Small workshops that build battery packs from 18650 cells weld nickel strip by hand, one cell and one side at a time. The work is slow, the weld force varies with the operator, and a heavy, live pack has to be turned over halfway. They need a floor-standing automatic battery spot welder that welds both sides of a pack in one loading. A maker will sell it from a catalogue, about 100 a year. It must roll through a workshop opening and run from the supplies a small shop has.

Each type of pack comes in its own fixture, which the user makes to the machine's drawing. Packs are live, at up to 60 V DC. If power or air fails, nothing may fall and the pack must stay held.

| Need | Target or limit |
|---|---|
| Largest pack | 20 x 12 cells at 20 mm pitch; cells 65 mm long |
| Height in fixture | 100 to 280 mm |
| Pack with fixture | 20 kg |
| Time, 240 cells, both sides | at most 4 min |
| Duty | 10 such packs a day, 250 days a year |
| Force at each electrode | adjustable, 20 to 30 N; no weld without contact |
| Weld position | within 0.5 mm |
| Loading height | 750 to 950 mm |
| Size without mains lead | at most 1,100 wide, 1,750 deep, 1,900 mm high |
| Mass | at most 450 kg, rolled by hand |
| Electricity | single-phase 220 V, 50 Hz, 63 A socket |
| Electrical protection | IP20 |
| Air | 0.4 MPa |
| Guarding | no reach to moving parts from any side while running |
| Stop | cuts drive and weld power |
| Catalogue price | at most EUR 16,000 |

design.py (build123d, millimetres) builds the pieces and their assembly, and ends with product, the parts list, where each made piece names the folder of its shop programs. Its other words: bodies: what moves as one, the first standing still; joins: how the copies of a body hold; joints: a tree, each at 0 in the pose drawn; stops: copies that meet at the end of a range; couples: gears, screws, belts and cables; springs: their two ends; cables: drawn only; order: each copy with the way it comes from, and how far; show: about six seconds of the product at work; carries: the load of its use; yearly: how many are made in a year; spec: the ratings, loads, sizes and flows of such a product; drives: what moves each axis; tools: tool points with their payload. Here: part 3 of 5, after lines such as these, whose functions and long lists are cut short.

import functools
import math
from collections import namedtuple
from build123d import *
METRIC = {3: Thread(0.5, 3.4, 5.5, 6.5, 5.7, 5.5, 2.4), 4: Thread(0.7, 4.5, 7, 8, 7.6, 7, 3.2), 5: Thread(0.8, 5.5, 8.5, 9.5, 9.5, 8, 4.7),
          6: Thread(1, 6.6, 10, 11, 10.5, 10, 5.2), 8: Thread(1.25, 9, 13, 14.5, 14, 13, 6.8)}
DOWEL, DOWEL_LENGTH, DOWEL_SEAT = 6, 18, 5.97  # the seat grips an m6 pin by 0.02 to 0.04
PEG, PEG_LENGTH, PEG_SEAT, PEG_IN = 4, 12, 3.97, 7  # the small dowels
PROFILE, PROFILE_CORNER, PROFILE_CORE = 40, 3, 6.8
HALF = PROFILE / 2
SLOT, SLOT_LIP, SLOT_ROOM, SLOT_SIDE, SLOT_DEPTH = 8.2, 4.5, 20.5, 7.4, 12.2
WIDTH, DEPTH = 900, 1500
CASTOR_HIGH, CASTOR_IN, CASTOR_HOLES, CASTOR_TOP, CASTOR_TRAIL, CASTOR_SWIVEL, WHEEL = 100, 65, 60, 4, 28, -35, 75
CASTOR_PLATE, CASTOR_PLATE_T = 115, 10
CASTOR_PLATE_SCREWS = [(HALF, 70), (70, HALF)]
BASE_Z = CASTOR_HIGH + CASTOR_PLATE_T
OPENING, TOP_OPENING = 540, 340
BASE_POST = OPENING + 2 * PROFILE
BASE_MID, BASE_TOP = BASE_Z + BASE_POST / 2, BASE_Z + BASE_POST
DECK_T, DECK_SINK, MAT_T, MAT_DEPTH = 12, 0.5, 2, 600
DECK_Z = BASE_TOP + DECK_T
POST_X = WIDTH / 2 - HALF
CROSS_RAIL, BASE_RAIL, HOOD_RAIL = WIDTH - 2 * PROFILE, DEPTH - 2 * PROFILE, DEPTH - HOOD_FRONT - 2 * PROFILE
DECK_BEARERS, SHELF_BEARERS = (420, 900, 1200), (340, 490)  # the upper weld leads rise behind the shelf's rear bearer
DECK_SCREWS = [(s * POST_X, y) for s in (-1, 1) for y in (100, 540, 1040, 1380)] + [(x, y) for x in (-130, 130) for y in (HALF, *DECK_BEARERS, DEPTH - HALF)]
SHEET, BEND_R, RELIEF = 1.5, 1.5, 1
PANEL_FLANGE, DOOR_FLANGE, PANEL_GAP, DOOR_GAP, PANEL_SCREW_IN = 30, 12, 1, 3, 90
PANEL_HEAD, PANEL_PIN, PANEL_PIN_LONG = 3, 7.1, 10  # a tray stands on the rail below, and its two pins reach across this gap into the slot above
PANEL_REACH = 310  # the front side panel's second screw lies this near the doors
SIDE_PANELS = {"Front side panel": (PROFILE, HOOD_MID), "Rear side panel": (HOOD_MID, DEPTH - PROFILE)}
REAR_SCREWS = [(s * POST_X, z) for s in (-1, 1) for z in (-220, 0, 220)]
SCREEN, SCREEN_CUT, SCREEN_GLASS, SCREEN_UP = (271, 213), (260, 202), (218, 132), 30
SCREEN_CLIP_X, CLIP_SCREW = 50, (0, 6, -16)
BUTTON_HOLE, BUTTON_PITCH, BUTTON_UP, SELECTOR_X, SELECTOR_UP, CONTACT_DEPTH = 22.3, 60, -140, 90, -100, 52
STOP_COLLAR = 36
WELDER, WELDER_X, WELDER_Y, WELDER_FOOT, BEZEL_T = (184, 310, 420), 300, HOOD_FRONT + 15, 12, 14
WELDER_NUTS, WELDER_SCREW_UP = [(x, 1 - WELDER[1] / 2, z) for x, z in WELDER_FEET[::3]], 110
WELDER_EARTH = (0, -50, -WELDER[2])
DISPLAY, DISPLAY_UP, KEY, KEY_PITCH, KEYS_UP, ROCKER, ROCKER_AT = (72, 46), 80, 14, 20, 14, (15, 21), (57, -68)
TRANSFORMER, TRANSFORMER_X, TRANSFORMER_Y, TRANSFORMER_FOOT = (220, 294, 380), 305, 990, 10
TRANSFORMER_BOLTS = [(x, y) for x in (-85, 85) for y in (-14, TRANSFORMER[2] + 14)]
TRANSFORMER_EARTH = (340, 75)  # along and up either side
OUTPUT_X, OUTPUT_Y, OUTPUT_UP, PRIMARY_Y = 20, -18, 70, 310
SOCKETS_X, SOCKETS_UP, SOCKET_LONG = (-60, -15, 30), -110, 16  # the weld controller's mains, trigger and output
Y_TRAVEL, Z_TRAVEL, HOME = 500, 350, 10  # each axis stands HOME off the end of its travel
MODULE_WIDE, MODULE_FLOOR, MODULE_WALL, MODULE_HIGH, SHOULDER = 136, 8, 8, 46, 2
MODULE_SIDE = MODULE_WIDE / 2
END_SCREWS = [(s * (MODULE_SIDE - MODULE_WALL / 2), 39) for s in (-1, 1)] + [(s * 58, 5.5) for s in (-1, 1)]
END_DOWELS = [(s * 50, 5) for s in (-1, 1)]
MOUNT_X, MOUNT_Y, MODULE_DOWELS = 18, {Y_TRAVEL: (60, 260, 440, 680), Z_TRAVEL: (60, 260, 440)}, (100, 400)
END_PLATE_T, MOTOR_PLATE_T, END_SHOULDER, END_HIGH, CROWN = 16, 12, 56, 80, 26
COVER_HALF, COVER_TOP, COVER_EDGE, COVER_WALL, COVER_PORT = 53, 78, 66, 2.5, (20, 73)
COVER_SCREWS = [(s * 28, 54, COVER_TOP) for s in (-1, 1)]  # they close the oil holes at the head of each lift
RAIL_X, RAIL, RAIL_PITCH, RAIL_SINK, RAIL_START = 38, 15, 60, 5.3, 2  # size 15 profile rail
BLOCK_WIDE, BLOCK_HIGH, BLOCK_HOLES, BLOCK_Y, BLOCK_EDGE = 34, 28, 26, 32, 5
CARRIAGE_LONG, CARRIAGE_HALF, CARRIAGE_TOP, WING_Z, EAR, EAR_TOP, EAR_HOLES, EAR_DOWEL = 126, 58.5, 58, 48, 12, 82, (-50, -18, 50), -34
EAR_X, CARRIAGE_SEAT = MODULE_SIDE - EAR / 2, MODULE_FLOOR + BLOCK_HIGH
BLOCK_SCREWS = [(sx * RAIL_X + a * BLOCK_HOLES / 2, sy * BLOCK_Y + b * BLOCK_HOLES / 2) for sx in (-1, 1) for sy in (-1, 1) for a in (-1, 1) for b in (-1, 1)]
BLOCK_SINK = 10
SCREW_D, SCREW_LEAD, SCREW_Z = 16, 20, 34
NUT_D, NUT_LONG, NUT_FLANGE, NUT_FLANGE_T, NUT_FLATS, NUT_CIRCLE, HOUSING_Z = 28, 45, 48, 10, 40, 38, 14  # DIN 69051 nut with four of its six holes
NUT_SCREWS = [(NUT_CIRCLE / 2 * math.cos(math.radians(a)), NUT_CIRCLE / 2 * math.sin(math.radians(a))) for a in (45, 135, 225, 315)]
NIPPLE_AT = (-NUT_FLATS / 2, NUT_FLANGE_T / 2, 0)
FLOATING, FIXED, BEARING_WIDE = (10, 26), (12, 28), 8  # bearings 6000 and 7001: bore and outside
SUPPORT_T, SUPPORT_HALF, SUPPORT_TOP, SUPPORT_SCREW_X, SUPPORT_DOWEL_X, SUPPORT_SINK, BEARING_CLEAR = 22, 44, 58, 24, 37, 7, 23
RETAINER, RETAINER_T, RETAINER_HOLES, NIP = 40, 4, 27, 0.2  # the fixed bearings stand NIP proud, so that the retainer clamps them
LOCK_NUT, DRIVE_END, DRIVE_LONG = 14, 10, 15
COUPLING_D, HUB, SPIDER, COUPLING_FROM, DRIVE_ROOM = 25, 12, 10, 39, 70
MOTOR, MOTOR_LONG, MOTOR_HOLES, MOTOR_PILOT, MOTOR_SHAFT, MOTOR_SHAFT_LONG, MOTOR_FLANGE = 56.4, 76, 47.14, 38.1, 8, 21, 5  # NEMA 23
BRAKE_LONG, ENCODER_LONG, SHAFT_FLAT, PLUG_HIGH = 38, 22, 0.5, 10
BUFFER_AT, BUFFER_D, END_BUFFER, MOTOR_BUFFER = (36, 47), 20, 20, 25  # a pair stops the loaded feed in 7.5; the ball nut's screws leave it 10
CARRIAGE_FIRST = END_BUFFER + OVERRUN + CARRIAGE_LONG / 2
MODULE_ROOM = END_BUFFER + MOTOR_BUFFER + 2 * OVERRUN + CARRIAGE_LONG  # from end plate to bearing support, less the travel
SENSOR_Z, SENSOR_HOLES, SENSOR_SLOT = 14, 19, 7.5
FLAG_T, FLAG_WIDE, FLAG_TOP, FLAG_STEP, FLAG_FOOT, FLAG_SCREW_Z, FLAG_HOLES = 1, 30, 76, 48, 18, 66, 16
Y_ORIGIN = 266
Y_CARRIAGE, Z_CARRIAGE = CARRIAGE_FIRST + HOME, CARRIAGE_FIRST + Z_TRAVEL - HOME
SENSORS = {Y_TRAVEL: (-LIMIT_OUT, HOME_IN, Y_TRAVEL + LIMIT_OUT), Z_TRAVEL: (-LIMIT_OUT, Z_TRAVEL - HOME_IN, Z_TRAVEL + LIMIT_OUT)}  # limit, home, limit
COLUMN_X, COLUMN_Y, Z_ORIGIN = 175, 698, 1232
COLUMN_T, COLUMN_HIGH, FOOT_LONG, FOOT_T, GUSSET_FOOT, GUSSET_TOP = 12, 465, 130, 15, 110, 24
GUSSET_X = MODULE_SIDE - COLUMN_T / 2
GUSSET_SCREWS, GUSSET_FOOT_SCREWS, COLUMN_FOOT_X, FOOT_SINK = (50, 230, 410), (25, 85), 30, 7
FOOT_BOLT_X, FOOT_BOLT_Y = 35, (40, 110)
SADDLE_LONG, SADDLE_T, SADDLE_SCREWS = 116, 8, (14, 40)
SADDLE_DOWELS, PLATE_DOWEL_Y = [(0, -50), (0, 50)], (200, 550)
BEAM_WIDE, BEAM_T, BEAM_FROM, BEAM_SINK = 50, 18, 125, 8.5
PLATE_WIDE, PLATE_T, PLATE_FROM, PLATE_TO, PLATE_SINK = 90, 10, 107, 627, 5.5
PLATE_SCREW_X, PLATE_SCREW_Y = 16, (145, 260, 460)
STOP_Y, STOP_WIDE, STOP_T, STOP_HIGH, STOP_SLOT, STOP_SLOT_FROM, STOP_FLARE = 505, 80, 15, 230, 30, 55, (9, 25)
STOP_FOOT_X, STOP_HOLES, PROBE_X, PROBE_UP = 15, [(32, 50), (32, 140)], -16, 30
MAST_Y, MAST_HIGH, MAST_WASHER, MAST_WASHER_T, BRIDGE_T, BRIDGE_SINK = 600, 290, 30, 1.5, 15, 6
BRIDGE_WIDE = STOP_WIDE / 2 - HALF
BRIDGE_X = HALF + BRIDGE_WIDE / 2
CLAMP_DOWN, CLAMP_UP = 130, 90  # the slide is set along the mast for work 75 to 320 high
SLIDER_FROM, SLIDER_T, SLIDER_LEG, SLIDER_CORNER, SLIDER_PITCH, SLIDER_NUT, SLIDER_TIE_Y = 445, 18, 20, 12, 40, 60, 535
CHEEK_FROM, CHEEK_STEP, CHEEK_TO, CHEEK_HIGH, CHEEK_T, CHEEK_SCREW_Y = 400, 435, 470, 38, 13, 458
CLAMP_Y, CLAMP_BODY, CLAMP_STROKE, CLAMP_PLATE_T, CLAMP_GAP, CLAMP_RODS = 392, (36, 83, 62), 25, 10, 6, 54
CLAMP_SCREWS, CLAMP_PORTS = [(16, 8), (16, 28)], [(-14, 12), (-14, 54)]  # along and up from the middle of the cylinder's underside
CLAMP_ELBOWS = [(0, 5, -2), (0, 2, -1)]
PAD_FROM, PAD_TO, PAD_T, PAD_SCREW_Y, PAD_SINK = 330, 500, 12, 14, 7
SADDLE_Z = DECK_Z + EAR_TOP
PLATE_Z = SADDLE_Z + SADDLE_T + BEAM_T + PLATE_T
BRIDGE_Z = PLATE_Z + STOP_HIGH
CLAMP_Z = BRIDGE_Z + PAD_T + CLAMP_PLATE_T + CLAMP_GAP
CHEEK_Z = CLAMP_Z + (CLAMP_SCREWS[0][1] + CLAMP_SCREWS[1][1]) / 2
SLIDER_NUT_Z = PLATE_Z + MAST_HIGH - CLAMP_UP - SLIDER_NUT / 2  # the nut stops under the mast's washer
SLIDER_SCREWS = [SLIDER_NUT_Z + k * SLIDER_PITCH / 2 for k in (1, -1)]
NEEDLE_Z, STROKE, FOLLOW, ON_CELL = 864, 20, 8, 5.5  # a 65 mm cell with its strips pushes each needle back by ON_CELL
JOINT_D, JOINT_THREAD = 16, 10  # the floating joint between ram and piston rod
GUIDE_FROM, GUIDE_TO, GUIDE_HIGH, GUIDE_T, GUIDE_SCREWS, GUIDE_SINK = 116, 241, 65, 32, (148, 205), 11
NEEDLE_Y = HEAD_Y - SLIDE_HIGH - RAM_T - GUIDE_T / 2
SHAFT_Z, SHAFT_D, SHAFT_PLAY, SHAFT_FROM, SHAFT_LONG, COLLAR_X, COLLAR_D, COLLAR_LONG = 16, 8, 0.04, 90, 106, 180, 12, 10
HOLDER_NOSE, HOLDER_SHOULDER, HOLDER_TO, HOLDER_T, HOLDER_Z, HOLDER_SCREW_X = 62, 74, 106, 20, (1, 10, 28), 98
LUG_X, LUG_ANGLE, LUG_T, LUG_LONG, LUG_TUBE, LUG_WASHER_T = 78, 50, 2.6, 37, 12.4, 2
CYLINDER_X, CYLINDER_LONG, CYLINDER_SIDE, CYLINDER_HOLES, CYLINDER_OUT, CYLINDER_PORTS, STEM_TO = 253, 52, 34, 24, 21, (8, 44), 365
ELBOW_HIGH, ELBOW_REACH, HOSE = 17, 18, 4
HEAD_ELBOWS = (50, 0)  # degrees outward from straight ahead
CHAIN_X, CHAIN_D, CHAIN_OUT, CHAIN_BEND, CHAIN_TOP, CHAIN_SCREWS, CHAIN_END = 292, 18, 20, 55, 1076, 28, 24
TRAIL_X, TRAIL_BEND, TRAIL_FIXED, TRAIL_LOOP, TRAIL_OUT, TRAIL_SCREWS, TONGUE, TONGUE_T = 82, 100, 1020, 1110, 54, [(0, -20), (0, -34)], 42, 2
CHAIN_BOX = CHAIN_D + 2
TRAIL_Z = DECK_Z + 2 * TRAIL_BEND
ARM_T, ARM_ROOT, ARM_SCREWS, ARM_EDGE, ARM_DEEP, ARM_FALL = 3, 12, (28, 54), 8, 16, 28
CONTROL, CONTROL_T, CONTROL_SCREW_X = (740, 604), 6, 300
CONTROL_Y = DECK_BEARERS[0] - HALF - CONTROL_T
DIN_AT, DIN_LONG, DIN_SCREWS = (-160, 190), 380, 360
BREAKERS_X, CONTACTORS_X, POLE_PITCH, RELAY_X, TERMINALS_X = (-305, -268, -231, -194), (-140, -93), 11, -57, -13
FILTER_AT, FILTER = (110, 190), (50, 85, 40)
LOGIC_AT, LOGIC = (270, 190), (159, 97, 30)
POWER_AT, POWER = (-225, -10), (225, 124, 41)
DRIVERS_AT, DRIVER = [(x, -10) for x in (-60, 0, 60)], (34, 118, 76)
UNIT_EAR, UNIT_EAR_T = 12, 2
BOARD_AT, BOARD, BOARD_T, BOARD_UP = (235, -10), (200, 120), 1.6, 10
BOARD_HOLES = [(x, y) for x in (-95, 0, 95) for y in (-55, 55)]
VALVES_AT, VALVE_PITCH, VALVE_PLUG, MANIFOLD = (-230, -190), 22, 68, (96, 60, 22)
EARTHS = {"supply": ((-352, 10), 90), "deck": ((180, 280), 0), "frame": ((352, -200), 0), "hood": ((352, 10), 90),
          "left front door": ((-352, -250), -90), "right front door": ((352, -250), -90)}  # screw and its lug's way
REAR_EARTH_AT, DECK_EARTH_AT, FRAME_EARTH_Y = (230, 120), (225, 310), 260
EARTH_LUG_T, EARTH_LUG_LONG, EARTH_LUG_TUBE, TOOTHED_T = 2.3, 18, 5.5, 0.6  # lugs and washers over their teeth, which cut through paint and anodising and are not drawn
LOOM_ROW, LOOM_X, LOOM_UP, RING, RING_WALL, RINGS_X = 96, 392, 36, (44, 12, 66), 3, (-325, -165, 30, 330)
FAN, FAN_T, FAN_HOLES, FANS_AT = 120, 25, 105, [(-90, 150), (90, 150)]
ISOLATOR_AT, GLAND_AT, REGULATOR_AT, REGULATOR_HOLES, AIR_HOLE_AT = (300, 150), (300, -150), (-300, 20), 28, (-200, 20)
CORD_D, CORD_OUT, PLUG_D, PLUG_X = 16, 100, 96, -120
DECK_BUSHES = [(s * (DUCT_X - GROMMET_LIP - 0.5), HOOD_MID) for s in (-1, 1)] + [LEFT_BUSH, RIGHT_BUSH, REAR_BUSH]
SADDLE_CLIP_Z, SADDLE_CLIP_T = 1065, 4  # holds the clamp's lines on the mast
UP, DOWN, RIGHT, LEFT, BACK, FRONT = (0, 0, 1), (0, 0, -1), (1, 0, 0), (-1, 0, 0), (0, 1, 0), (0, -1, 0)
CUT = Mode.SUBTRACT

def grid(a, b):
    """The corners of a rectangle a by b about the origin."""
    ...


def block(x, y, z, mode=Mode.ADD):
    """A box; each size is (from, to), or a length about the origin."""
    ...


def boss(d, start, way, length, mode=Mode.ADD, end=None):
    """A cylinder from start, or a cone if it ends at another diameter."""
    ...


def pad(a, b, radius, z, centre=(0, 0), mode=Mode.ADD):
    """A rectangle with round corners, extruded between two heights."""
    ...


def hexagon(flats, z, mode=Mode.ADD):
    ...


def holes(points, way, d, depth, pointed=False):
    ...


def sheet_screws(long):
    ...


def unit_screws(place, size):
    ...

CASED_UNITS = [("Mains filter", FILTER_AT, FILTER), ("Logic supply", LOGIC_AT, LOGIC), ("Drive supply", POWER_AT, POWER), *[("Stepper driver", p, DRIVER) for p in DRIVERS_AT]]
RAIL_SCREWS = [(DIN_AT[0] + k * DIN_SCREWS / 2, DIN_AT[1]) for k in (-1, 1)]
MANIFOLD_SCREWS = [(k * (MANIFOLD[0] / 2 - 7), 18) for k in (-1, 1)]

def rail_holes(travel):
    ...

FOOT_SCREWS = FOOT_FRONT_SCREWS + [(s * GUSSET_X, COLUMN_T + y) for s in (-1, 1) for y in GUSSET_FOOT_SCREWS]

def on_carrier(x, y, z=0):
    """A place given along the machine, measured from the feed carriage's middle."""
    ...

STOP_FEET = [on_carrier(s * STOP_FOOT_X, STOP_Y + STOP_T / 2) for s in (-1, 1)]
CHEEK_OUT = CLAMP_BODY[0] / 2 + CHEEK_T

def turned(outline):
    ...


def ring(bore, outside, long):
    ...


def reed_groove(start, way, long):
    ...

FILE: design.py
def make_stroke_cylinder():
    with BuildPart() as body:  # from its front face along z, the ports toward +x
        pad(CYLINDER_SIDE, CYLINDER_SIDE, 4, (0, CYLINDER_LONG))
        holes([(0, 0)], UP, 8.1, CYLINDER_LONG)
        holes([(0, 0, 11)], UP, 20, STROKE + 10)
        holes(grid(CYLINDER_HOLES, CYLINDER_HOLES), UP, 4.2, CYLINDER_LONG)
        holes([(CYLINDER_SIDE / 2, 0, z) for z in CYLINDER_PORTS], LEFT, 5, 5)
        for z, way in zip(CYLINDER_PORTS, (1, -1)):
            boss(2, (CYLINDER_SIDE / 2 - 4, 0, z), Vector(-1, 0, way).normalized(), 8, CUT)
        reed_groove((1.5 - CYLINDER_SIDE / 2, 0, 0), UP, CYLINDER_LONG)
    return body.part


def make_stroke_rod():
    nose, stop = GUIDE_TO - CYLINDER_X, CYLINDER_LONG + STROKE
    with BuildPart() as rod:  # a through rod; the nut on its tail sets the stroke
        turned([(3, nose - JOINT_THREAD), (3, nose), (4, nose), (4, STROKE + 11), (9.95, STROKE + 11), (9.95, STROKE + 21), (4, STROKE + 21),
                (4, stop), (7, stop), (7, stop + 12), (5, stop + 12), (5, STEM_TO - CYLINDER_X - 1), (4, STEM_TO - CYLINDER_X)])
        hexagon(13, (stop + 12, stop + 17))
    return rod.part


def make_clamp_cylinder():
    wide, long, high = CLAMP_BODY
    with BuildPart() as body:
        pad(wide, long, 2, (0, high))
        holes([(0, k * CLAMP_RODS / 2) for k in (-1, 1)], UP, 12.1, high)
        holes([(0, 0)], UP, 10.1, 16)
        holes([(0, 0, 16)], UP, 20, CLAMP_STROKE + 10)
        holes([(wide / 2, y, z) for y, z in CLAMP_PORTS], LEFT, 5, 5)
        for s in (-1, 1):
            holes([(s * wide / 2, y, z) for y, z in CLAMP_SCREWS], (-s, 0, 0), 5, 10)
        reed_groove((1.5 - wide / 2, -14, 0), UP, high)
    return body.part


def make_clamp_rod():
    with BuildPart() as rod:
        pad(30, CLAMP_BODY[1] - 2, 3, (-CLAMP_GAP - CLAMP_PLATE_T, -CLAMP_GAP))
        for k in (-1, 1):
            boss(12, (0, k * CLAMP_RODS / 2, -CLAMP_GAP), UP, CLAMP_BODY[2] + CLAMP_GAP - 1)
        boss(10, (0, 0, -CLAMP_GAP), UP, CLAMP_GAP + CLAMP_STROKE + 16)
        boss(19.9, (0, 0, CLAMP_STROKE + 16), UP, 10)
        holes([(0, k * PAD_SCREW_Y, -CLAMP_GAP) for k in (-1, 1)], DOWN, 5, CLAMP_PLATE_T)
    return rod.part


def make_reed_switch():
    with BuildPart() as switch:
        boss(4, (0, 0, 0), UP, 20)
    return switch.part


def make_air_throttle():
    with BuildPart() as elbow:  # the hose goes in from +x
        boss(5, (0, 0, 0), DOWN, 4)
        hexagon(8, (0, 4))
        boss(9, (0, 0, 4), UP, ELBOW_HIGH + 2)
        boss(8.5, (0, 0, ELBOW_HIGH), RIGHT, ELBOW_REACH)
        holes([(0, 0, -4)], UP, 2.5, ELBOW_HIGH + 4)
        holes([(-1, 0, ELBOW_HIGH)], RIGHT, HOSE, ELBOW_REACH + 1)
    return elbow.part


def make_valve_manifold():
    with BuildPart() as base:
        block(*MANIFOLD[:2], (0, MANIFOLD[2]))
        boss(14, (-MANIFOLD[0] / 2, 0, MANIFOLD[2] / 2), LEFT, 18)  # push-in inlet
        for y in (-18, 18):
            boss(12, (MANIFOLD[0] / 2, y, MANIFOLD[2] / 2), RIGHT, 18, end=8)  # silencers
        holes(MANIFOLD_SCREWS, UP, METRIC[4].clear, MANIFOLD[2])
    return base.part


def solenoid_valve(*ends):
    with BuildPart() as valve:
        block(18, 56, (0, 27))
        for s in ends:
            block(17, (s * 28, s * VALVE_PLUG), (2, 36))  # coil and plug
        for y in (-8, 8):
            boss(10, (0, y, 27), UP, 14)
    return valve.part


def make_solenoid_valve():
    return solenoid_valve(1)


def make_clamp_valve():
    return solenoid_valve(1, -1)


def make_air_regulator():
    with BuildPart() as unit:  # on a wall at z = 0, y up: shut-off, filter bowl, knob and gauge
        block(42, 36, (0, 50))
        boss(34, (0, -18, 30), FRONT, 70)
        boss(34, (0, -88, 30), FRONT, 14, end=10)
        boss(28, (0, 18, 30), BACK, 46)
        boss(40, (0, 0, 50), UP, 20)
        boss(16, (21, 0, 30), RIGHT, 20)
        boss(22, (-21, 0, 30), LEFT, 40)
        holes([(k * REGULATOR_HOLES / 2, 0) for k in (-1, 1)], UP, 4, 10)
    return unit.part


def make_chain_head_end():
    with BuildPart() as end:  # on a wall at z = 0; the chain leaves along +y
        block(CHAIN_SCREWS + 10, CHAIN_END, (0, 4))
        block(CHAIN_BOX, CHAIN_END, (0, CHAIN_OUT + CHAIN_BOX / 2))
        block(CHAIN_D - 2, CHAIN_END, (CHAIN_OUT - CHAIN_D / 2 + 1, CHAIN_OUT + CHAIN_D / 2 - 1), CUT)
        holes([(k * CHAIN_SCREWS / 2, 0) for k in (-1, 1)], UP, METRIC[4].clear, 4)
    return end.part


def make_chain_deck_end():
    with BuildPart() as end:
        block(CHAIN_SCREWS + 10, CHAIN_END, (0, 4))
        block(CHAIN_BOX, CHAIN_BOX, (0, CHAIN_END))
        block(CHAIN_D - 2, CHAIN_D - 2, (0, CHAIN_END), CUT)
        holes([(k * CHAIN_SCREWS / 2, 0) for k in (-1, 1)], UP, METRIC[4].clear, 4)
    return end.part


def make_chain_flat_end():
    with BuildPart() as end:  # the lines come over its tongue, and the chain leaves along +y
        block(CHAIN_BOX, (-TONGUE, 0), (0, TONGUE_T))
        block(CHAIN_BOX, CHAIN_END, (0, CHAIN_BOX))
        block(CHAIN_D - 2, CHAIN_END, (TONGUE_T, CHAIN_D), CUT)
        holes(TRAIL_SCREWS, UP, METRIC[4].clear, TONGUE_T)
    return end.part


# ---------------------------------------------------------------- bought: operator's units, on a panel at z = 0 with y up

def make_touchscreen():
    with BuildPart() as case:
        pad(*SCREEN, 8, (0, 7))
        chamfer(case.edges().group_by(Axis.Z)[-1], 2)
        pad(SCREEN_CUT[0] - 0.6, SCREEN_CUT[1] - 0.6, 2, (-32, 0))
        block(*SCREEN_GLASS, (4, 7), CUT)
        holes([(25 - SCREEN[0] / 2, SCREEN[1] / 2 - 20, 7)], DOWN, 6, 2)
        for x, y in grid(2 * SCREEN_CLIP_X, SCREEN_CUT[1] - 0.6):
            block((x - 6, x + 6), (y - 4, y + 4), (-16, -12), CUT)
    return case.part


def make_screen_glass():
    with BuildPart() as glass:
        block(*SCREEN_GLASS, (4, 6))
    return glass.part


def make_screen_lamp():
    with BuildPart() as lamp:
        boss(6, (25 - SCREEN[0] / 2, SCREEN[1] / 2 - 20, 5), UP, 2.3)
    return lamp.part


def make_screen_clip():
    with BuildPart() as clip:
        block(12, (-4, 11), (-16, -12))
        holes([CLIP_SCREW], UP, 4, 4)
    return clip.part


def bezel(d):
    with BuildPart() as collar:
        turned([(11, -20), (11, 0), (d / 2, 0), (d / 2, 9), (13, 11)])
        holes([(0, 0, 11)], DOWN, 22.5, 6)
    return collar.part


def make_button_bezel():
    return bezel(29.5)


def make_stop_collar():
    return bezel(STOP_COLLAR)


def make_button_nut():
    return ring(22, 29, 6)


def make_contact_block():
    with BuildPart() as contacts:
        block(29, 38, (-CONTACT_DEPTH, -12))
        holes([(0, 0, -12)], DOWN, 22, 8)
        block(9, 38, (-CONTACT_DEPTH, -26), CUT)
    return contacts.part


def make_button_cap():
    with BuildPart() as cap:
        turned([(11.25, 5), (11.25, 12), (10, 13)])
    return cap.part


def make_selector_knob():
    with BuildPart() as knob:
        turned([(11.25, 5), (11.25, 14)])
        pad(7, 24, 3, (14, 26))
    return knob.part


def make_stop_mushroom():
    with BuildPart() as head:
        turned([(11.25, 5), (11.25, 19), (20, 21), (20, 32)])
        fillet(head.edges().sort_by(Axis.Z)[-1], 5)
    return head.part


def make_isolator_knob():
    with BuildPart() as knob:
        pad(64, 64, 6, (0, 5))
        turned([(11, -20), (11, 0), (22, 0), (22, 14)])
        pad(12, 52, 5, (14, 32))
    return knob.part


def make_isolator_body():
    with BuildPart() as body:
        block(54, 64, (-70, -SHEET))
        holes([(0, 0, -SHEET)], DOWN, 22, 20)
    return body.part


def key_places():
    return [((k - 1.5) * KEY_PITCH, KEYS_UP + row * KEY_PITCH / 2) for k in range(4) for row in (-1, 1)]


def make_welder_front():
    wide, high, _ = WELDER
    with BuildPart() as front:
        pad(wide, high, 4, (-BEZEL_T, 0))
        chamfer(front.edges().group_by(Axis.Z)[-1], 2)
        pad(wide - 14, high - 14, 3, (-1, 0), mode=CUT)
        pad(DISPLAY[0] + 12, DISPLAY[1] + 14, 4, (-1, 1), (0, DISPLAY_UP))
        pad(*DISPLAY, 1, (-4, 1), (0, DISPLAY_UP), CUT)
        pad(ROCKER[0] + 6, ROCKER[1] + 6, 1, (-1, 2), ROCKER_AT)
        pad(*ROCKER, 1, (-6, 2), ROCKER_AT, CUT)
        pad(4 * KEY_PITCH, 2 * KEY_PITCH, 2, (-BEZEL_T, -4), (0, KEYS_UP), CUT)
        for place in key_places():
            pad(KEY, KEY, 2, (-4, 0), place, CUT)
    return front.part


def make_welder_display():
    with BuildPart() as display:
        pad(*DISPLAY, 1, (-4, 0.5), (0, DISPLAY_UP))
    return display.part


def make_welder_keypad():
    with BuildPart() as keypad:
        pad(4 * KEY_PITCH, 2 * KEY_PITCH, 2, (-6, -4), (0, KEYS_UP))
        for place in key_places():
            pad(KEY, KEY, 2, (-4, 1), place)
    return keypad.part


def make_welder_rocker():
    with BuildPart() as rocker:
        pad(*ROCKER, 1, (-6, 6), ROCKER_AT)
    return rocker.part


def make_welder_case():
    wide, high, deep = WELDER
    with BuildPart() as case:
        pad(wide - 2, high - 2, 4, (-deep, -BEZEL_T))
        for x in SOCKETS_X:
            boss(22, (x, SOCKETS_UP, -deep), DOWN, SOCKET_LONG)
        holes(WELDER_NUTS, BACK, 5, 10)
        holes([WELDER_EARTH], UP, 5, 10)
    return case.part


def make_welder_foot():
    with BuildPart() as foot:
        boss(22, (0, 1, 0), FRONT, WELDER_FOOT + 1, end=18)
        holes([(0, 1, 0)], FRONT, METRIC[5].clear, WELDER_FOOT + 1)
    return foot.part


def make_transformer_case():
    wide, high, deep = TRANSFORMER
    with BuildPart() as case:  # on the deck, from its front face along y
        block(wide - 2, (BEZEL_T, deep - BEZEL_T), (TRANSFORMER_FOOT + 1, TRANSFORMER_FOOT + high - 1))
        fillet(case.edges().filter_by(Axis.Y), 5)
        for x in {x for x, _ in TRANSFORMER_BOLTS}:  # skids
            block((x - 12, x + 12), (-26, deep + 26), (0, 4))
            block((x - 12, x + 12), (2 * BEZEL_T, deep - 2 * BEZEL_T), (0, TRANSFORMER_FOOT + 1))
        boss(22, (0, PRIMARY_Y, TRANSFORMER_FOOT + high - 1), UP, SOCKET_LONG + 1)
        holes(TRANSFORMER_BOLTS, UP, METRIC[8].clear, 4)
        for s in (-1, 1):
            holes([(s * (wide / 2 - 1), *TRANSFORMER_EARTH)], (-s, 0, 0), 5, 10)
            for y in (200, 235):  # vents
                block((s * (wide / 2 - 4), s * wide / 2), (y, y + 12), (50, 220), CUT)
    return case.part


def make_transformer_end():
    wide, high, _ = TRANSFORMER
    with BuildPart() as end:
        block(wide, (0, BEZEL_T), (TRANSFORMER_FOOT, TRANSFORMER_FOOT + high))
        fillet(end.edges().filter_by(Axis.Y), 6)
    return end.part


def make_transformer_terminal():
    with BuildPart() as bar:
        block(22, (OUTPUT_Y - 11, 0), (-12, 0))
        holes([(0, OUTPUT_Y, 0)], DOWN, 8, 12)
    return bar.part


def lug(hole, wide, t, long, tube):
    with BuildPart() as terminal:  # the wire leaves along +x
        boss(wide, (0, 0, 0), UP, t)
        block((0, long / 2 + 2), tube - 1, (0, t))
        boss(tube, (long / 2, 0, tube / 2 + 0.1), RIGHT, long / 2)
        holes([(0, 0)], UP, hole, t)
    return terminal.part


def make_weld_lug():
    return lug(8.4, 18.5, LUG_T, LUG_LONG, LUG_TUBE)


def make_earth_lug():
    return lug(5.3, 9.5, EARTH_LUG_T, EARTH_LUG_LONG, EARTH_LUG_TUBE)


def make_spring_washer():
    with BuildPart() as washer:  # pressed flat
        add(ring(8.8, 14.8, LUG_WASHER_T))
        block((0, 8), 0.5, (0, LUG_WASHER_T), CUT)
    return washer.part


# ---------------------------------------------------------------- bought: control gear, on the plate at z = 0 with y up

def make_din_rail():
    with BuildPart() as rail:  # EN 60715, 35 x 7.5
        block(DIN_LONG, 27, (0, 7.5))
        block(DIN_LONG, 35, (6.5, 7.5))
        block(DIN_LONG, 25, (1, 7.5), CUT)
        holes([(k * DIN_SCREWS / 2, 0) for k in (-1, 1)], UP, METRIC[4].clear, 1)
    return rail.part


def rail_unit(wide, high, shoulder, deep, poles):
    """A device that clips on the DIN rail, with a row of screw terminals above and below its nose."""
    with BuildPart() as unit:
        block(wide, high, (4, shoulder))
        block(wide, 45, (shoulder, deep))
        block(wide, 35, (6.5, 7.5), CUT)
        block(wide, 33.8, (4, 6.5), CUT)
        holes([((k + 0.5) * wide / poles - wide / 2, s * (high + 45) / 4, shoulder) for k in range(poles) for s in (-1, 1)], DOWN, 4.5, 4)
    return unit.part


def make_breaker():
    with BuildPart() as breaker:
        add(rail_unit(36, 82, 52, 74, 2))
        block(30, (2, 10), (74, 84))
    return breaker.part


def make_contactor():
    return rail_unit(45, 78, 66, 92, 4)


def make_safety_relay():
    return rail_unit(22.5, 100, 90, 118, 3)


def make_terminal_blocks():
    return rail_unit(62, 60, 44, 50, 10)


def cased_unit(size, vents, covered=True):
    """A metal case with an ear above and below, vent slots in its lid, and a cover clipped over each row of mains terminals."""
    a, b, high = size
    with BuildPart() as unit:
        block(a, b, (0, high))
        pad(24, b + 2 * UNIT_EAR, 3, (0, UNIT_EAR_T))
        holes(unit_screws((0, 0), size), UP, METRIC[4].clear, UNIT_EAR_T)
        if vents:
            with Locations((0, 0, high)), GridLocations(8, 1, vents, 1):
                Box(3, 0.6 * b, 4, mode=CUT)
        for s in (-1, 1) * covered:
            block(a - 4, (s * (b / 2 - 14), s * b / 2), (high, high + 2))
    return unit.part


def make_mains_filter():
    return cased_unit(FILTER, 0)


def make_logic_supply():
    return cased_unit(LOGIC, 16)


def make_drive_supply():
    return cased_unit(POWER, 22)


def make_stepper_driver():
    return cased_unit(DRIVER, 3, covered=False)


# ---------------------------------------------------------------- where each copy stands, in the order of assembly
# The screws of the frame, the axes, the carrier and the heads go in with medium thread locker, but for those of needles and lugs

PLACES, BODIES = {}, {"frame": []}
JOINS, JOINTS, STOPS, COUPLES, DRIVES, SPRINGS, TOOLS = [], [], [], [], [], [], []
EARTH_LUGS = {}  # the lugs at the ends of each earth wire
DOOR_SWITCHES = {-1: [], 1: []}
LARGE_DOWELS = ("Dowel", "Diamond pin")


def at(origin, z=UP, x=None):
    return Plane(origin, x_dir=x, z_dir=z).location


def listed(vector):
    return [round(v, 4) + 0.0 for v in Vector(vector)]

class Stage:
    """A sub-assembly: its frame in the machine, the body that it moves with, and its steps."""

    def __init__(self, name, frame=Location(), body="frame", steps=None):
        self.name, self.frame, self.body, self.steps = name, frame, body, [] if steps is None else steps

    def within(self, frame, body=None):
        """The same steps, with places given in another frame."""
        return Stage(self.name, self.frame * frame, body or self.body, self.steps)

    def point(self, p):
        return listed((self.frame * Pos(Vector(p))).position)

    def way(self, v):
        return listed((self.frame * Pos(Vector(v))).position - self.frame.position)

    def together(self, parts, way, travel):
        """One step; each part is (piece, place) or (piece, place, body)."""
        names = []
        for piece, place, *body in parts:
            PLACES.setdefault(piece, []).append(self.frame * (place if isinstance(place, Location) else Pos(Vector(place))))
            names.append(f"{piece}-{len(PLACES[piece])}")
            BODIES.setdefault(body[0] if body else self.body, []).append(names[-1])
        self.steps.append({"put": names, "from": self.way(way), "travel": travel})
        return names

    def several(self, piece, places, way, travel=60):
        return self.together([(piece, p) for p in places], way, travel)

    def put(self, piece, place, way, travel=60):
        return self.several(piece, [place], way, travel)[0]

    def screws(self, piece, points, way, under=0):
        """Screws that come from way, with that much material between the points and their heads."""
        return self.several(piece, [at(Vector(p) + Vector(way) * under, way) for p in points], way, int(piece.split("x")[-1]) + 2)

    def panel_screws(self, points, way, under=SHEET):
        """On captive toothed washers, which lock them and earth the panel through its paint."""
        self.screws("Panel screw M5x12", points, way, under)

    def reached_by(self, *moves, count=1):
        """Gives the last steps a way of several straight moves, from their place outward."""
        for step in self.steps[-count:]:
            del step["from"], step["travel"]
            step["path"] = [self.way(move) for move in moves]

    def slot_nuts(self, m, points, way, along):
        """Hammer nuts under points on a profile's face: each drops into the slot and turns a quarter."""
        for p in points:
            self.put(f"Hammer nut M{m}", at(Vector(p) - Vector(way) * SLOT_LIP, way, along), way, 12)
            self.steps[-1]["turn"] = {"at": self.point(p), "axis": self.way(way), "angle": 90}

    def dowels(self, holder, points, way, deep=PEG_IN, pieces=("Small dowel", "Small diamond pin")):
        """A round pin and a diamond pin, pressed that deep into the holder; the diamond's lands stand across the line between them."""
        line = Vector(points[1]) - Vector(points[0])
        join("press", holder, *self.together([(piece, at(Vector(p) - Vector(way) * deep, way, line)) for piece, p in zip(pieces, points)], way, 60))

    def mount(self, stage, way, travel=60):
        self.steps += [{"group": stage.name, "steps": stage.steps}, {"put": ["@" + stage.name], "from": self.way(way), "travel": travel}]


def join(kind, first, *others):
    JOINS.extend([other, first, kind] for other in others)


def across(y, z):
    return at((-CROSS_RAIL / 2, y, z), RIGHT, BACK)


def lengthwise(x, y, z):
    return at((x, y, z), BACK, RIGHT)


def end_screws(stage, middles, way, length, ends=(1, -1)):
    """The frame's joint: a button screw in a member's core, whose head slides into the slot of the next member."""
    for s in ends:
        stage.screws("Button screw M8x25", middles, Vector(way) * s, length / 2 + SLOT_LIP)


def front_frame(name, rail, mullion, xs, y, low, high):
    stage = Stage(name)
    stage.several(mullion, [(x, y, low + HALF) for x in xs], UP)
    end_screws(stage, [(x, y, (low + high) / 2) for x in xs], UP, high - low - PROFILE)
    stage.several(rail, [across(y, low), across(y, high)], RIGHT, CROSS_RAIL)
    end_screws(stage, [(0, y, low), (0, y, high)], RIGHT, CROSS_RAIL)
    return stage


def ladder(name, rail, bearers, front, z):
    """Two side rails with the cross rails between them."""
    stage, length = Stage(name), DEPTH - front - 2 * PROFILE
    stage.several("Cross rail", [across(y, z) for y in bearers], UP)
    end_screws(stage, [(0, y, z) for y in bearers], RIGHT, CROSS_RAIL)
    stage.several(rail, [lengthwise(s * POST_X, front + PROFILE, z) for s in (-1, 1)], BACK, length)
    end_screws(stage, [(s * POST_X, (front + DEPTH) / 2, z) for s in (-1, 1)], BACK, length)
    return stage


def rear_rail(name, z):
    stage = Stage(name)
    stage.put("Cross rail", across(DEPTH - HALF, z), UP)
    end_screws(stage, [(0, DEPTH - HALF, z)], RIGHT, CROSS_RAIL)
    return stage


def side_name(s):
    return "right" if s > 0 else "left"


def build_base(machine):
    low, high = BASE_Z + HALF, BASE_TOP - HALF
    machine.several("Base post", [(s * POST_X, y, BASE_Z) for s in (-1, 1) for y in (HALF, DEPTH - HALF)], UP)
    for stage in (front_frame("door frame", "Base front rail", "Mullion", [0], HALF, low, high), rear_rail("bottom rear rail", low), rear_rail("top rear rail", high),
                  ladder("bottom frame", "Bottom side rail", DECK_BEARERS[:1], 0, low), ladder("deck frame", "Top side rail", DECK_BEARERS, 0, high)):
        machine.mount(stage, UP, BASE_POST + 20)
    points = [(x, DEPTH / 2 + y, BASE_Z) for x, y in sheet_screws(DEPTH)]
    machine.slot_nuts(5, points, DOWN, BACK)
    machine.put("Floor", (0, DEPTH / 2, BASE_Z - SHEET), DOWN)
    machine.panel_screws(points, DOWN)
    for k, corner in enumerate([(-WIDTH / 2, 0), (WIDTH / 2, 0), (WIDTH / 2, DEPTH), (-WIDTH / 2, DEPTH)]):
        foot = machine.within(Pos(*corner, BASE_Z) * Rot(0, 0, 90 * k))
        for p, along in zip(CASTOR_PLATE_SCREWS, (BACK, RIGHT)):
            foot.slot_nuts(6, [p], DOWN, along)
        foot.put("Castor plate", (0, 0, -CASTOR_PLATE_T), DOWN)
        foot.screws("Sunk screw M6x20", CASTOR_PLATE_SCREWS, DOWN, CASTOR_PLATE_T)
        foot.screws("Sunk screw M8x20", [(HALF, HALF)], DOWN, CASTOR_PLATE_T)
        castor, swivel = foot.within(Pos(CASTOR_IN, CASTOR_IN, -CASTOR_PLATE_T)), Rot(0, 0, CASTOR_SWIVEL)
        castor.together([("Castor top", Location()), ("Castor fork", swivel), ("Castor wheel", swivel)], DOWN, 20)  # braked; it swivels and rolls as sold
        for p in grid(CASTOR_HOLES, CASTOR_HOLES):
            castor.screws("Button screw M8x12", [p], DOWN, CASTOR_TOP)
            castor.reached_by((0, 0, -14), Vector(p) * 1.5, (0, 0, -CASTOR_HIGH))


CONTROL_FRAME = at((0, CONTROL_Y, BASE_MID), FRONT, RIGHT)
REAR_FRAME = at((0, DEPTH + SHEET, BASE_MID), BACK, LEFT)
PLUG_AT = Vector(PLUG_X, DEPTH + SHEET + CORD_OUT, PLUG_D / 2)
FACE_DOWN = Rot(180, 0, 0)


def earth_point(stage, wire, place, screw=None):
    seat = stage.within(place)
    seat.put("Earth lug", Location(), UP)
    if screw:
        seat.screws(screw, [(0, 0)], UP, EARTH_LUG_T)
    EARTH_LUGS.setdefault(wire, []).append(seat)
    return seat


def control_plate():
    stage = Stage("control plate", CONTROL_FRAME)
    stage.put("Control plate", Location(), UP)
    rail = stage.put("DIN rail", DIN_AT, UP)
    stage.screws("Button screw M4x8", RAIL_SCREWS, UP, 1)
    for piece, x in zip(("Main breaker", "Welder breaker", "Welder breaker", "Control breaker", "Contactor", "Contactor", "Safety relay", "Terminal blocks"), (*BREAKERS_X, *CONTACTORS_X, RELAY_X, TERMINALS_X)):
        join("clamp", rail, stage.put(piece, (x, DIN_AT[1]), RIGHT, DIN_LONG))  # each slides on from the right end and has its own spring clip
    for piece, place, size in CASED_UNITS:
        stage.put(piece, place, UP)
        stage.screws("Button screw M4x8", unit_screws(place, size), UP, UNIT_EAR_T)
    board = stage.within(Pos(BOARD_AT))
    board.several("Standoff", BOARD_HOLES, UP)
    board.put("Controller board", (0, 0, BOARD_UP), UP)
    board.screws("Button screw M3x8", BOARD_HOLES, UP, BOARD_UP + BOARD_T)
    valves = stage.within(Pos(VALVES_AT))
    valves.together([("Valve manifold", Location()), *[("Solenoid valve" if k else "Clamp valve", (k * VALVE_PITCH, 0, MANIFOLD[2])) for k in (-1, 0, 1)]], UP, 60)
    valves.screws("Cap screw M4x30", MANIFOLD_SCREWS, UP, MANIFOLD[2])
    rings = [(x, LOOM_ROW) for x in RINGS_X]
    stage.several("Loom ring", rings, UP)
    stage.screws("Button screw M5x8", rings, UP, RING_WALL)
    for wire, (place, turn) in EARTHS.items():
        earth_point(stage, wire, Pos(place) * Rot(0, 0, turn), "Button screw M5x8")
    return stage


def rear_panel():
    stage = Stage("rear panel", REAR_FRAME)
    stage.put("Rear panel", Location(), UP)
    for place in FANS_AT:
        inside = at((*place, -SHEET), DOWN, RIGHT)
        stage.together([("Fan frame", inside), ("Fan rotor", inside)], DOWN, 60)  # the rotor turns as sold
        stage.screws("Button screw M4x8", [Vector(place) + p for p in grid(FAN_HOLES, FAN_HOLES)], UP)
    stage.put("Isolator knob", ISOLATOR_AT, UP)
    stage.put("Isolator body", ISOLATOR_AT, DOWN)
    stage.put("Mains gland", GLAND_AT, UP)
    stage.put("Mains gland nut", at((*GLAND_AT, -SHEET), DOWN), DOWN)
    stage.screws("Button screw M5x10", [REAR_EARTH_AT], UP)
    earth_point(stage, "rear panel", at((*REAR_EARTH_AT, -SHEET), DOWN, BACK)).put("Nut M5", (0, 0, EARTH_LUG_T), UP)
    stage.put("Grommet", AIR_HOLE_AT, UP)
    stage.put("Air regulator", REGULATOR_AT, UP)
    stage.screws("Button screw M4x8", [(REGULATOR_AT[0] + k * REGULATOR_HOLES / 2, REGULATOR_AT[1]) for k in (-1, 1)], DOWN, SHEET)
    return stage


def fit_panel(wall, name, piece, high, pins, screws):
    """A tray is hooked by its pins into the rail above, swung in flush, and screwed from inside to the rail that it stands on."""
    stage, points = Stage(name, wall.frame), [(x, -high / 2, -HALF) for x in screws]
    panel = stage.put(piece, Pos(0, -PANEL_HEAD / 2) * FACE_DOWN, UP)
    join("press", panel, *stage.several("Panel pin", [at((k * pins, high / 2 - PANEL_HEAD - SHEET, -HALF), BACK) for k in (-1, 1)], FRONT, 20))
    wall.slot_nuts(5, points, BACK, RIGHT)
    wall.mount(stage, UP)
    wall.reached_by((0, -PANEL_PIN_LONG, 0), (0, 0, 2 * PROFILE))
    wall.steps[-1]["turn"] = {"at": wall.point((0, high / 2, -PANEL_FLANGE)), "axis": wall.way(LEFT), "angle": round(math.degrees(math.asin((PANEL_FLANGE + 2) / high)), 1)}
    wall.panel_screws(points, BACK)


def close_cabinet(machine):
    """A front side panel's screws are reached through the front door; behind it lie a lift's motor and the rear side panel's screws."""
    for s in (-1, 1):
        for (piece, (start, end)), way_out in zip(SIDE_PANELS.items(), (-s, s)):
            half = (end - start) / 2
            wall = machine.within(at((s * WIDTH / 2, start + half, BASE_MID), (s, 0, 0), (0, s, 0)))
            second = PANEL_REACH - half if start < CONTROL_Y else half - PANEL_SCREW_IN
            fit_panel(wall, f"{side_name(s)} {piece.lower()}", piece, OPENING, half - PANEL_SCREW_IN, (s * (PANEL_SCREW_IN - half), s * second))
            wall.reached_by((0, PROFILE, 0), (0, 0, -PROFILE), (way_out * DEPTH, 0, 0))
    rear = machine.within(REAR_FRAME)
    rear.slot_nuts(5, [(*p, -SHEET) for p in REAR_SCREWS], UP, BACK)
    rear.mount(rear_panel(), UP, 100)
    rear.panel_screws(REAR_SCREWS, UP, 0)


def build_cabinet(machine):
    plate = machine.within(CONTROL_FRAME)
    points = [(x, y, -CONTROL_T) for x, y in grid(2 * CONTROL_SCREW_X, BASE_POST - PROFILE)]
    plate.slot_nuts(5, points, UP, RIGHT)
    machine.mount(control_plate(), UP)
    machine.reached_by((0, -HALF, 0), (0, 0, BASE_POST + HALF))
    for p in points:
        plate.screws("Button screw M5x16", [p], UP, CONTROL_T)
        plate.reached_by((0, 0, HALF), (0, -math.copysign(PROFILE, p[1]), 0), (0, 0, CONTROL_Y))
    rings = [(s * LOOM_X, y, BASE_TOP - PROFILE) for s in (-1, 1) for y in DECK_BEARERS]
    machine.slot_nuts(5, rings, DOWN, RIGHT)
    for p in rings:
        machine.put("Loom ring", at(p, DOWN, BACK), DOWN)
        machine.screws("Button screw M5x12", [p], DOWN, RING_WALL)
        machine.reached_by((0, 0, -2 * RING[2]), (p[0], 0, 0))
    for x, y in DECK_SCREWS:
        machine.slot_nuts(6, [(x, y, BASE_TOP)], UP, BACK if abs(x) == POST_X else RIGHT)
    machine.put("Deck", (0, 0, DECK_Z), UP)
    machine.screws("Sunk screw M6x20", DECK_SCREWS, UP, DECK_Z - DECK_SINK)
    machine.several("Deck grommet", [(x, y, DECK_Z) for x, y in DECK_BUSHES], UP)
    earth_point(machine, "deck", at((*DECK_EARTH_AT, BASE_TOP), DOWN, BACK), "Button screw M5x10")
    machine.reached_by((0, 0, -2 * PROFILE), (WIDTH, 0, 0))
    on_rail = (POST_X - HALF, FRAME_EARTH_Y, BASE_Z + HALF)
    machine.slot_nuts(5, [on_rail], LEFT, BACK)
    earth_point(machine, "frame", at(on_rail, LEFT, BACK), "Button screw M5x12")
    machine.reached_by((-PROFILE, 0, 0), (0, 0, 2 * PROFILE), (WIDTH, 0, 0), count=3)


def motor_face(travel):
    return travel + MODULE_ROOM + DRIVE_ROOM + MOTOR_PLATE_T


def linear_module(name, kind, frame, travel, position, sense):
    """A covered ball screw axis; sense is the way along the module in which the joint counts."""
    stage, rotor, room = Stage(name + " module", frame), name + " screw", travel + MODULE_ROOM
    on_axis = lambda y: at((0, y, SCREW_Z), BACK, RIGHT)
    body = stage.put(kind + " body", Location(), UP)
    stage.dowels(body, [(s * SUPPORT_DOWEL_X, room + SUPPORT_T / 2, MODULE_FLOOR) for s in (1, -1)], UP)
    for y, way in ((0, FRONT), (room + DRIVE_ROOM, BACK)):
        stage.dowels(body, [(x, y, z) for x, z in reversed(END_DOWELS)], way)
    stage.several(kind + " rail", [(s * RAIL_X, RAIL_START, MODULE_FLOOR) for s in (-1, 1)], UP)
    stage.screws("Cap screw M4x16", [(s * RAIL_X, y, MODULE_FLOOR) for s in (-1, 1) for y in rail_holes(travel)], UP, RAIL - RAIL_SINK)
    rider = stage.within(Pos(0, position, 0), name)
    for k in (1, -1):
        rider.several("Rail block", [(s * RAIL_X, k * BLOCK_Y, MODULE_FLOOR) for s in (-1, 1)], FRONT, position + 80)

    spindle = Stage(name + " spindle", frame)
    nut_end = spindle.within(Pos(0, position, 0), name)
    carriage = nut_end.put("Carriage", Location(), UP)
    screw, nut = spindle.together([(kind + " screw", (0, 0, SCREW_Z), rotor), ("Ball nut", (0, position + CARRIAGE_LONG / 2, SCREW_Z), name)], BACK, position + 90)
    nut_end.screws("Cap screw M5x20", [(x, CARRIAGE_LONG / 2, SCREW_Z + z) for x, z in NUT_SCREWS], BACK, NUT_FLANGE_T)
    nut_end.put("Grease nipple", Pos(0, CARRIAGE_LONG / 2, SCREW_Z) * at(NIPPLE_AT, LEFT), LEFT)
    housing = Stage(name + " fixed bearing", frame)
    housing.put("Bearing support", (0, room, 0), UP)
    housing.several("Long buffer", [at((s * BUFFER_AT[0], room, BUFFER_AT[1]), FRONT) for s in (-1, 1)], FRONT)
    for k in (2, 1):
        place = on_axis(room + SUPPORT_T - k * BEARING_WIDE)
        housing.together([("Fixed outer ring", place), ("Fixed inner ring", place, rotor)], BACK, 30)
    housing.put("Bearing retainer", on_axis(room + SUPPORT_T), BACK)
    housing.screws("Button screw M4x12", [(x, room + SUPPORT_T, SCREW_Z + z) for x, z in grid(RETAINER_HOLES, RETAINER_HOLES)], BACK, RETAINER_T)
    spindle.mount(housing, BACK, 80)
    spindle.together([("Bearing nut", on_axis(room + SUPPORT_T), rotor)], BACK, 40)
    _, inner = spindle.together([("Floating outer ring", on_axis(-BEARING_WIDE)), ("Floating inner ring", on_axis(-BEARING_WIDE), rotor)], FRONT, 20)
    join("press", screw, inner)

    stage.mount(spindle, UP, 90)
    rider.screws("Cap screw M4x16", BLOCK_SCREWS, UP, CARRIAGE_TOP - BLOCK_SINK)
    stage.screws("Cap screw M6x50", [(s * SUPPORT_SCREW_X, room + SUPPORT_T / 2) for s in (-1, 1)], UP, SUPPORT_TOP - SUPPORT_SINK)
    end = Stage(name + " end", frame)
    end.put("End plate", Location(), UP)
    end.several("Short buffer", [at((s * BUFFER_AT[0], 0, BUFFER_AT[1]), BACK) for s in (-1, 1)], BACK)
    stage.mount(end, FRONT)
    stage.screws("Button screw M4x25", [(x, 0, z) for x, z in END_SCREWS], FRONT, END_PLATE_T)
    coupling = stage.within(Pos(0, room + COUPLING_FROM, SCREW_Z), rotor)
    coupling.together([(piece, Location()) for piece in ("Screw hub", "Coupling spider", "Motor hub")], BACK, 60)
    face = motor_face(travel)
    stage.put("Motor plate", (0, face, 0), BACK)
    stage.screws("Button screw M4x20", [(x, face, z) for x, z in END_SCREWS], BACK)
    tail = [("Motor brake", (0, face + MOTOR_LONG, SCREW_Z)), ("Motor encoder", (0, face + MOTOR_LONG + BRAKE_LONG, SCREW_Z))]
    motor = stage.together([("Motor stator", (0, face, SCREW_Z)), ("Motor rotor", (0, face, SCREW_Z), rotor), *tail], BACK, 40)
    stage.screws("Cap screw M4x16", [(x, face, SCREW_Z + z) for x, z in grid(MOTOR_HOLES, MOTOR_HOLES)], BACK, MOTOR_FLANGE)
    coupling.screws("Set screw M4x8", [(0, HUB / 2, DRIVE_END / 2 - SHAFT_FLAT), (0, 1.5 * HUB + SPIDER, MOTOR_SHAFT / 2 - SHAFT_FLAT)], UP, 8)
    stage.put(kind + " cover", Location(), UP)
    stage.screws("Button screw M4x25", [(s * COVER_PORT[0], 0, COVER_PORT[1]) for s in (-1, 1)], FRONT, END_PLATE_T)
    stage.screws("Button screw M4x20", [(s * COVER_PORT[0], face, COVER_PORT[1]) for s in (-1, 1)], BACK)
    if kind == "Lift":
        stage.screws("Button screw M4x8", COVER_SCREWS, UP)
    rider.dowels(carriage, [(s * EAR_X, EAR_DOWEL, EAR_TOP) for s in (1, -1)], UP)
    stage.several("Slot sensor", [(MODULE_SIDE, CARRIAGE_FIRST + y, SENSOR_Z) for y in SENSORS[travel]], RIGHT)
    stage.screws("Button screw M3x8", [(MODULE_SIDE, CARRIAGE_FIRST + y + k * SENSOR_HOLES / 2, SENSOR_Z) for y in SENSORS[travel] for k in (-1, 1)], RIGHT, 3)
    rider.put("Sensor flag", (MODULE_SIDE, 0, 0), UP, 80)
    rider.screws("Button screw M3x8", [(MODULE_SIDE, k * FLAG_HOLES / 2, FLAG_SCREW_Z) for k in (-1, 1)], RIGHT, FLAG_T)

    axis = stage.way((0, sense, 0))
    JOINTS.append({"name": name, "type": "slide", "on": "frame", "moves": name, "at": stage.point((0, position, SCREW_Z)), "axis": axis, "range": [-HOME, travel - HOME]})
    JOINTS.append({"name": rotor, "type": "hinge", "on": "frame", "moves": rotor, "at": stage.point((0, room + SUPPORT_T - BEARING_WIDE, SCREW_Z)), "axis": axis})
    COUPLES.append({"follows": rotor, "drive": name, "ratio": -360 / SCREW_LEAD, "between": [screw, nut], "unit": True})
    # Through a 20 mm lead at 90 %: 1.9 N m holding, 1.0 N m to 400 mm/s; at the top speed, 3000 rpm, 0.3 N m and 85 N are left
    # The brake gives 630 N: it stops the loaded feed from its top speed in 28, after 30 more while it closes.
    DRIVES.append({"joint": name, "by": motor[:2], "rated": 280, "peak": 530, "speed": 1000, "brake": True})
    return stage


FEED_FRAME = Pos(0, Y_ORIGIN, DECK_Z)


def lift_frame(s):
    return at((s * COLUMN_X, COLUMN_Y, Z_ORIGIN), FRONT, LEFT)


def fit_module(stage, carrier, module, travel):
    """Two dowels line a module up on the plate that carries it, and screws come from behind that plate."""
    seat = Stage(stage.name, module.frame, steps=stage.steps)
    seat.dowels(carrier, [(0, y) for y in MODULE_DOWELS], UP, DOWEL_LENGTH - MODULE_FLOOR + 1, LARGE_DOWELS)
    seat.mount(module, UP)
    seat.screws("Cap screw M6x20", [(s * MOUNT_X, y) for s in (-1, 1) for y in MOUNT_Y[travel]], DOWN, COLUMN_T)


def build_column(machine, s):
    side = side_name(s)
    stage = Stage(side + " column", Pos(s * COLUMN_X, COLUMN_Y, DECK_Z))
    plate = stage.put("Column plate", (0, 0, FOOT_T), UP)
    stage.several("Column gusset", [(k * GUSSET_X, COLUMN_T, FOOT_T) for k in (-1, 1)], BACK)
    stage.screws("Cap screw M5x16", [(k * GUSSET_X, COLUMN_T / 2, FOOT_T + z) for k in (-1, 1) for z in GUSSET_SCREWS], FRONT)
    stage.put("Column foot", Location(), DOWN)
    stage.screws("Cap screw M6x20", FOOT_SCREWS, DOWN, -FOOT_SINK)
    fit_module(stage, plate, linear_module(side + " lift", "Lift", lift_frame(s), Z_TRAVEL, Z_CARRIAGE, -1), Z_TRAVEL)
    seat = machine.within(stage.frame)
    seat.dowels("Deck-1", [(0, y) for y in FOOT_BOLT_Y], UP, DOWEL_LENGTH / 2, LARGE_DOWELS)
    seat.mount(stage, UP, 300)
    seat.screws("Cap screw M8x25", [(k * FOOT_BOLT_X, y) for k in (-1, 1) for y in FOOT_BOLT_Y], UP, FOOT_T)


def build_clamp(carrier, plate, mast):
    """The cylinder hangs between two arms on a slide, which is set to the pack's height by hand and screwed tight on the mast."""
    stage, points = carrier.within(Location(), "clamp height"), [on_carrier(0, MAST_Y - HALF, z) for z in SLIDER_SCREWS]
    nut = stage.put("Sliding nut", at(on_carrier(0, MAST_Y - HALF + SLOT_LIP, SLIDER_NUT_Z), FRONT, UP), UP, STOP_HIGH)
    slide = stage.put("Clamp slide", on_carrier(0, MAST_Y, CHEEK_Z), UP, STOP_HIGH)
    stage.screws("Cap screw M6x30", points, FRONT, SLIDER_LEG)
    top = on_carrier(0, MAST_Y, PLATE_Z + MAST_HIGH)
    washer = carrier.put("Mast washer", top, UP)
    carrier.screws("Button screw M8x16", [top], UP, MAST_WASHER_T)
    stage.several("Clamp arm", [Pos(on_carrier(0, CLAMP_Y, CHEEK_Z)) * Rot(0, turn, 0) for turn in (0, 180)], UP)
    clamp = stage.within(Pos(on_carrier(0, CLAMP_Y, CLAMP_Z)))
    for s in (-1, 1):
        clamp.screws("Button screw M5x30", [(0, CHEEK_SCREW_Y - CLAMP_Y, z) for _, z in CLAMP_SCREWS], (s, 0, 0), CHEEK_OUT)
    switches = [("Clamp reed switch", (1.5 - CLAMP_BODY[0] / 2, -14, z)) for z in (10, CLAMP_BODY[2] - 20)]
    cylinder = clamp.together([("Clamp cylinder", Location()), ("Clamp rod", Location(), "clamp"), *switches], FRONT, 80)[:2]
    for s in (-1, 1):
        clamp.screws("Button screw M5x20", [(0, y, z) for y, z in CLAMP_SCREWS], (s, 0, 0), CHEEK_OUT)
    clamp.several("Air throttle", [at((CLAMP_BODY[0] / 2, y, z), RIGHT, way) for (y, z), way in zip(CLAMP_PORTS, CLAMP_ELBOWS)], RIGHT)
    shoe = clamp.within(Pos(0, 0, BRIDGE_Z - CLAMP_Z), "clamp")
    shoe.put("Clamp pad", Location(), DOWN)
    shoe.screws("Cap screw M5x12", [(0, k * PAD_SCREW_Y, PAD_SINK) for k in (-1, 1)], DOWN)
    shoe.reached_by((0, 0, -PROFILE), (MODULE_WIDE, 0, 0))
    JOINTS.append({"name": "clamp height", "type": "slide", "on": "feed", "moves": "clamp height", "at": stage.point(points[0]), "axis": UP, "range": [-CLAMP_DOWN, CLAMP_UP],
                   "holds_by": [slide, mast]})
    STOPS.extend([{"joint": "clamp height", "at": -CLAMP_DOWN, "between": [slide, plate]}, {"joint": "clamp height", "at": CLAMP_UP, "between": [nut, washer]}])
    JOINTS.append({"name": "clamp", "type": "slide", "on": "clamp height", "moves": "clamp", "at": clamp.point((0, 0, 0)), "axis": DOWN, "range": [0, CLAMP_STROKE]})
    DRIVES.append({"joint": "clamp", "by": cylinder, "rated": 110, "peak": 125, "speed": 100})  # 20 mm bore at 0.35 and 0.4 MPa


def fit_chain_end(seat, piece):
    seat.put(piece, Location(), UP)
    seat.screws("Button screw M4x8", TRAIL_SCREWS, UP, TONGUE_T)


def build_carrier(machine):
    stage = Stage("pack carrier", Pos(0, Y_ORIGIN + Y_CARRIAGE, 0), "feed")
    beam_z = SADDLE_Z + SADDLE_T
    beam = stage.put("Carrier beam", (0, 0, beam_z), UP)
    stage.dowels(beam, [(x, y, beam_z) for x, y in SADDLE_DOWELS], DOWN)
    stage.dowels(beam, [on_carrier(0, y, beam_z + BEAM_T) for y in PLATE_DOWEL_Y], UP)
    stage.put("Saddle", (0, 0, SADDLE_Z), DOWN)
    stage.screws("Sunk screw M6x20", [(x, y, SADDLE_Z) for x, y in grid(2 * SADDLE_SCREWS[0], 2 * SADDLE_SCREWS[1])], DOWN)
    plate = stage.put("Pack plate", (0, 0, PLATE_Z - PLATE_T), UP)
    stage.screws("Cap screw M4x12", [on_carrier(s * PLATE_SCREW_X, y, PLATE_Z - PLATE_SINK) for s in (-1, 1) for y in PLATE_SCREW_Y], UP)
    stage.put("Back stop", on_carrier(0, STOP_Y + STOP_T / 2, PLATE_Z), UP)
    stage.screws("Cap screw M6x30", [(x, y, beam_z + BEAM_SINK) for x, y, _ in STOP_FEET], DOWN)
    stage.put("Fixture sensor", at(on_carrier(PROBE_X, STOP_Y + 0.5, PLATE_Z + PROBE_UP), BACK), BACK)
    stage.put("Sensor nut", at(on_carrier(PROBE_X, STOP_Y + STOP_T, PLATE_Z + PROBE_UP), BACK), BACK)
    mast = stage.put("Mast", on_carrier(0, MAST_Y, PLATE_Z), UP)
    stage.screws("Cap screw M8x35", [on_carrier(0, MAST_Y, beam_z + BEAM_SINK)], DOWN)
    behind, *roots = [on_carrier(0, MAST_Y + HALF, z) for z in (SADDLE_CLIP_Z, *[TRAIL_Z + up for up in ARM_SCREWS])]
    stage.slot_nuts(5, [behind, *roots], BACK, UP)
    stage.put("Cable saddle", at(behind, BACK, LEFT), BACK)
    stage.screws("Sunk screw M5x12", [behind], BACK, SADDLE_CLIP_T)
    stage.put("Chain arm", on_carrier(0, MAST_Y + HALF, TRAIL_Z), BACK)
    stage.screws("Button screw M5x12", roots, BACK, ARM_T)
    fit_chain_end(stage.within(Pos(on_carrier(TRAIL_X, MAST_Y + HALF + TRAIL_OUT, TRAIL_Z))), "Chain carrier end")
    for s in (-1, 1):
        beside = on_carrier(s * HALF, MAST_Y, BRIDGE_Z + BRIDGE_T / 2)
        stage.slot_nuts(6, [beside], (s, 0, 0), UP)
        stage.put("Bridge", on_carrier(s * BRIDGE_X, MAST_Y, BRIDGE_Z), UP)
        stage.screws("Cap screw M5x20", [on_carrier(s * BRIDGE_X, STOP_Y + STOP_T / 2, BRIDGE_Z)], UP, BRIDGE_T - BRIDGE_SINK)
        stage.screws("Button screw M6x30", [beside], (s, 0, 0), BRIDGE_WIDE)
    build_clamp(stage, plate, mast)
    TOOLS.append({"on": plate, "at": [0, (PLATE_FROM + STOP_Y) / 2, PLATE_Z], "payload_kg": 20})
    machine.mount(stage, UP)
    machine.within(stage.frame, "feed").screws("Button screw M6x20", grid(2 * EAR_X, 2 * EAR_HOLES[-1]), UP, beam_z)
    fit_chain_end(machine.within(Pos(TRAIL_X, TRAIL_FIXED, DECK_Z)), "Chain flat end")


def head_frame(s, y):
    """About the column's middle with x outward; the left head is the right one turned over."""
    return Pos(s * COLUMN_X, y, NEEDLE_Z) * Rot(0, 0 if s > 0 else 180, 0)


def lug_place(s, k):
    way = (s * math.cos(math.radians(LUG_ANGLE)), 0, k * math.sin(math.radians(LUG_ANGLE)))
    return at((s * LUG_X, NEEDLE_Y + HOLDER_T / 2, NEEDLE_Z + k * SHAFT_Z), BACK, way)


def bolt_lug(seat):
    seat.put("Weld lug", Location(), UP)
    seat.put("Spring washer", (0, 0, LUG_T), UP)
    seat.screws("Button screw M8x16", [(0, 0)], UP, LUG_T + LUG_WASHER_T)


def elbow_way(s, port):
    turn = math.radians(HEAD_ELBOWS[port])
    return Vector(s * math.sin(turn), -math.cos(turn), 0)
